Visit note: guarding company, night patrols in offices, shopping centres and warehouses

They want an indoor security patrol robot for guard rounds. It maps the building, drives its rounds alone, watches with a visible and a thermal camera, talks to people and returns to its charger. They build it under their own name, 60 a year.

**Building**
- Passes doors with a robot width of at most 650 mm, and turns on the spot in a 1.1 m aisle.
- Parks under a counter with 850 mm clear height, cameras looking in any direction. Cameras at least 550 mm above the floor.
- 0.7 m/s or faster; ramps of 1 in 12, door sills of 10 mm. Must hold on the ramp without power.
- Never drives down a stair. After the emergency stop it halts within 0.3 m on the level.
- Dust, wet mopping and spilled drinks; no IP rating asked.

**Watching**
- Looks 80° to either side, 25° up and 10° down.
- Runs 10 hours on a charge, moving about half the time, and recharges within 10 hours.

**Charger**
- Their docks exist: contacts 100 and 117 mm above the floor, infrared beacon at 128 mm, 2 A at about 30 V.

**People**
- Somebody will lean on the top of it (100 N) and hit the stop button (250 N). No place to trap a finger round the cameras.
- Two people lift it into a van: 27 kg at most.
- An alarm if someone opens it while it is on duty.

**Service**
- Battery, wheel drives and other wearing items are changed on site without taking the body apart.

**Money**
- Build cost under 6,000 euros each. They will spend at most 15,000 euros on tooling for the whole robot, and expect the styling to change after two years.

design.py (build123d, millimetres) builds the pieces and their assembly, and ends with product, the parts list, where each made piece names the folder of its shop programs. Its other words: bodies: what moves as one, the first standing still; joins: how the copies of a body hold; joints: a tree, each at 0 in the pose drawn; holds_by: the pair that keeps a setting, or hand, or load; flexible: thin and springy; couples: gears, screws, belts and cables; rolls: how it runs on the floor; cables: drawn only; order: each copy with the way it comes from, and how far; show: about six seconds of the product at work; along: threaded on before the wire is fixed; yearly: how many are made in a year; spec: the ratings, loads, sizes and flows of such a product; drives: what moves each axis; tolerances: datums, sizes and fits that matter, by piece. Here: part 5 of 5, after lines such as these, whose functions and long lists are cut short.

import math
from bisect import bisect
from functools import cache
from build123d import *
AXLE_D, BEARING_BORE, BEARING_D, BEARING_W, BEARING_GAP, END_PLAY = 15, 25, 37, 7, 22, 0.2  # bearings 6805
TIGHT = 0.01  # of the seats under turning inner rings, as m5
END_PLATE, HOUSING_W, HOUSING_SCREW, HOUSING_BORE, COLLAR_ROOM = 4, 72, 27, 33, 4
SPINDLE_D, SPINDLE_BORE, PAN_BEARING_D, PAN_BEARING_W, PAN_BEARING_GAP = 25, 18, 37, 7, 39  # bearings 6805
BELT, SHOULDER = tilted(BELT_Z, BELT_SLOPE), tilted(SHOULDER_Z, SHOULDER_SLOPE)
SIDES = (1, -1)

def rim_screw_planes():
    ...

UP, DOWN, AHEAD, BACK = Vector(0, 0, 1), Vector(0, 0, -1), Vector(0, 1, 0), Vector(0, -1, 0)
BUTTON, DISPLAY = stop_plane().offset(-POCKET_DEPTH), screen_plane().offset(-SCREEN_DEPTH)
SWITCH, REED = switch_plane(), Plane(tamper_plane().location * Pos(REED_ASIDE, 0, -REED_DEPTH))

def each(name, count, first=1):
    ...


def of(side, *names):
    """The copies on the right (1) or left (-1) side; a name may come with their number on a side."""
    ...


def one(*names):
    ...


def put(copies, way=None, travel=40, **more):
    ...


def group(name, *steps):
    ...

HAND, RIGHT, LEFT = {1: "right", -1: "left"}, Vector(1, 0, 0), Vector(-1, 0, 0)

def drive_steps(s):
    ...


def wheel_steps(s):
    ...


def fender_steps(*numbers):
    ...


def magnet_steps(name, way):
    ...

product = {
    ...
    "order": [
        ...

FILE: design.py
        *(group(f"{HAND[s]} fender", put(f"{HAND[s].title()} fender-1"), put(of(s, "Fender oval"), UP)) for s in SIDES),
        group("frame", put("Panel frame-1"), *magnet_steps("Frame", 1), put("Tamper switch-1", -REED.z_dir, 20), put(one("Lower panel tape", "Upper panel tape"), BACK, 160)),
        group("nose", put("Nose panel-1"), put("Nose panel tape-1", BACK)),
        group("nose shell", put("Nose shell-1"), put("@nose", AHEAD), put("@Nose belt", -BELT.z_dir, 60), put("@Nose light", BELT.y_dir, 100)),
        group("shell", put("Main shell-1"), put("@frame", path=[[0, 100, -50], [0, 0, -200]]), put("@Tail belt", -BELT.z_dir, 60), put("@Tail light", -BELT.y_dir, 400),
              put("@right fender", RIGHT), *fender_steps(2, 3), put("@nose shell", LEFT, 420), *fender_steps(1), put("@left fender", LEFT), *fender_steps(4, 5, 6),
              put("Stop pocket-1", BUTTON.z_dir), put(one("Stop switch", "Stop button"), BUTTON.z_dir, 60), put("Panel nut-2", -BUTTON.z_dir), put("@fascia", UP, 100), put("@cover", UP, 120),
              put(each("Shoulder screw", 10), -SHOULDER.z_dir, 20), put(each("Slot screw", 6), AHEAD, 160)),
        put("@shell", UP, 400), *(put(f"Rim screw-{k}", p.z_dir, 20) for k, p in enumerate(rim_screw_planes(), 1)),
        put("Bowl-1", UP), put(each("Bowl screw", 3), UP),
        group("face", put("Face-1"), put("Microphone-1", BACK)),
        group("cheek", put("Frame cheek-1"), put(each("Trunnion nut", 3), RIGHT, 10), put("Grommet-2", LEFT)),
        group("bridge", put("Bearing bridge-1"), put(one("Horn bearing inner ring", "Horn bearing outer ring"), RIGHT)),
        group("cameras", put("Camera frame-1"), put(each("Cheek nut", 2), RIGHT, 10), put("Grommet-1", RIGHT),
              put(one("Video camera", "Thermal camera"), AHEAD), put(each("Camera screw", 4), BACK, 120),
              put("@face", AHEAD, 60), put(each("Face screw", 4), BACK, 120), put(one("Tilt servo", "Servo horn"), RIGHT, 50), put(each("Servo screw", 4), LEFT),
              put(each("Servo nut", 4), RIGHT), put("@bridge", LEFT), put(each("Bridge screw", 4), RIGHT), put("Tilt yoke-1", DOWN, 110),
              put(each("Horn screw", 4), LEFT, 80), put(one("Tilt bearing inner ring", "Tilt bearing outer ring"), LEFT), put("@cheek", LEFT),
              put("Trunnion-1", LEFT), put([*each("Trunnion screw", 3), *each("Cheek screw", 2)], LEFT), put("Neck guard-1", DOWN, 60)),
        group("head", put("Head shell-1"), put("@cameras", UP, 140), put(each("Frame screw", 4), UP, 120),
              put("Stop bar-1", UP), *(put(of(s, "Stop bar screw"), RIGHT * s) for s in SIDES),
              *(put(f"{HAND[s].title()} {name}-1", RIGHT * s) for s in SIDES for name in ("arc LED tape", "light arc", "ribbed panel"))),
        put("@head", UP), put(each("Yoke screw", 4), UP, 120), put("Yoke grommet-1", UP, 120), put("Hood-1", UP, 160),
        *(put(of(s, ("Hood screw", 3)), path=[[0, 0, -32], [s * 120, 0, 0]]) for s in SIDES),
        *drive_steps(1), *drive_steps(-1), *wheel_steps(1), *wheel_steps(-1),
        group("filter", put("Filter frame-1"), put("Filter mat-1", UP)), put("@filter", DOWN), put(each("Filter screw", 4), DOWN),
        group("strap", put("Battery strap-1"), put("Battery pad-2", DOWN)),
        put("Battery-1", path=[[0, 0, 178], [0, -200, 0]]), *(put(copies, path=[[0, 0, 130], [0, -200, 0]]) for copies in ("@strap", each("Strap screw", 2))),
        group("panel", put("Rear panel-1"), *magnet_steps("Panel", -1), put("Tamper magnet-1", -REED.z_dir, 20)), put("@panel", BACK, 200),
    ],
    "show": [
        {"light": True, "seconds": 0.3},
        {"move": {"roll": 350, "pan": 70}, "seconds": 1.5},
        {"move": {"tilt": 26}, "seconds": 0.8},
        {"move": {"roll": 700, "pan": -70, "tilt": -12}, "seconds": 2.3},
        {"move": {"pan": 0, "tilt": 0}, "seconds": 1.2},
    ],
    "tolerances": {name: {"features": [{"at": point, "size": size}]} for name, point, size in (
        ("Axle", [0, (BEARING_BORE + TIGHT) / 2, BEARING_W / 2], "js6"), ("Pan spindle", [0, (SPINDLE_D + TIGHT) / 2, PAN_BEARING_W / 2], "js6"),
        ("Bearing housing", [0, BEARING_D / 2, COLLAR_ROOM + BEARING_W / 2], "H7"), ("Pan housing", [0, PAN_BEARING_D / 2, PAN_BEARING_W / 2], "H7"))},
    "spec": {"size": [None, 670, 725], "grams": 23000, "volts": 25.9, "watts": 30, "run_hours": 10,
             "loads": [*({"joint": f"{HAND[s]} drive", "newton_metres": 8} for s in SIDES), {"on": "Stop button-1", "newtons": 250, "way": list(-BUTTON.z_dir)},
                       {"on": "Hood-1", "newtons": 100, "way": list(DOWN)}]},
}
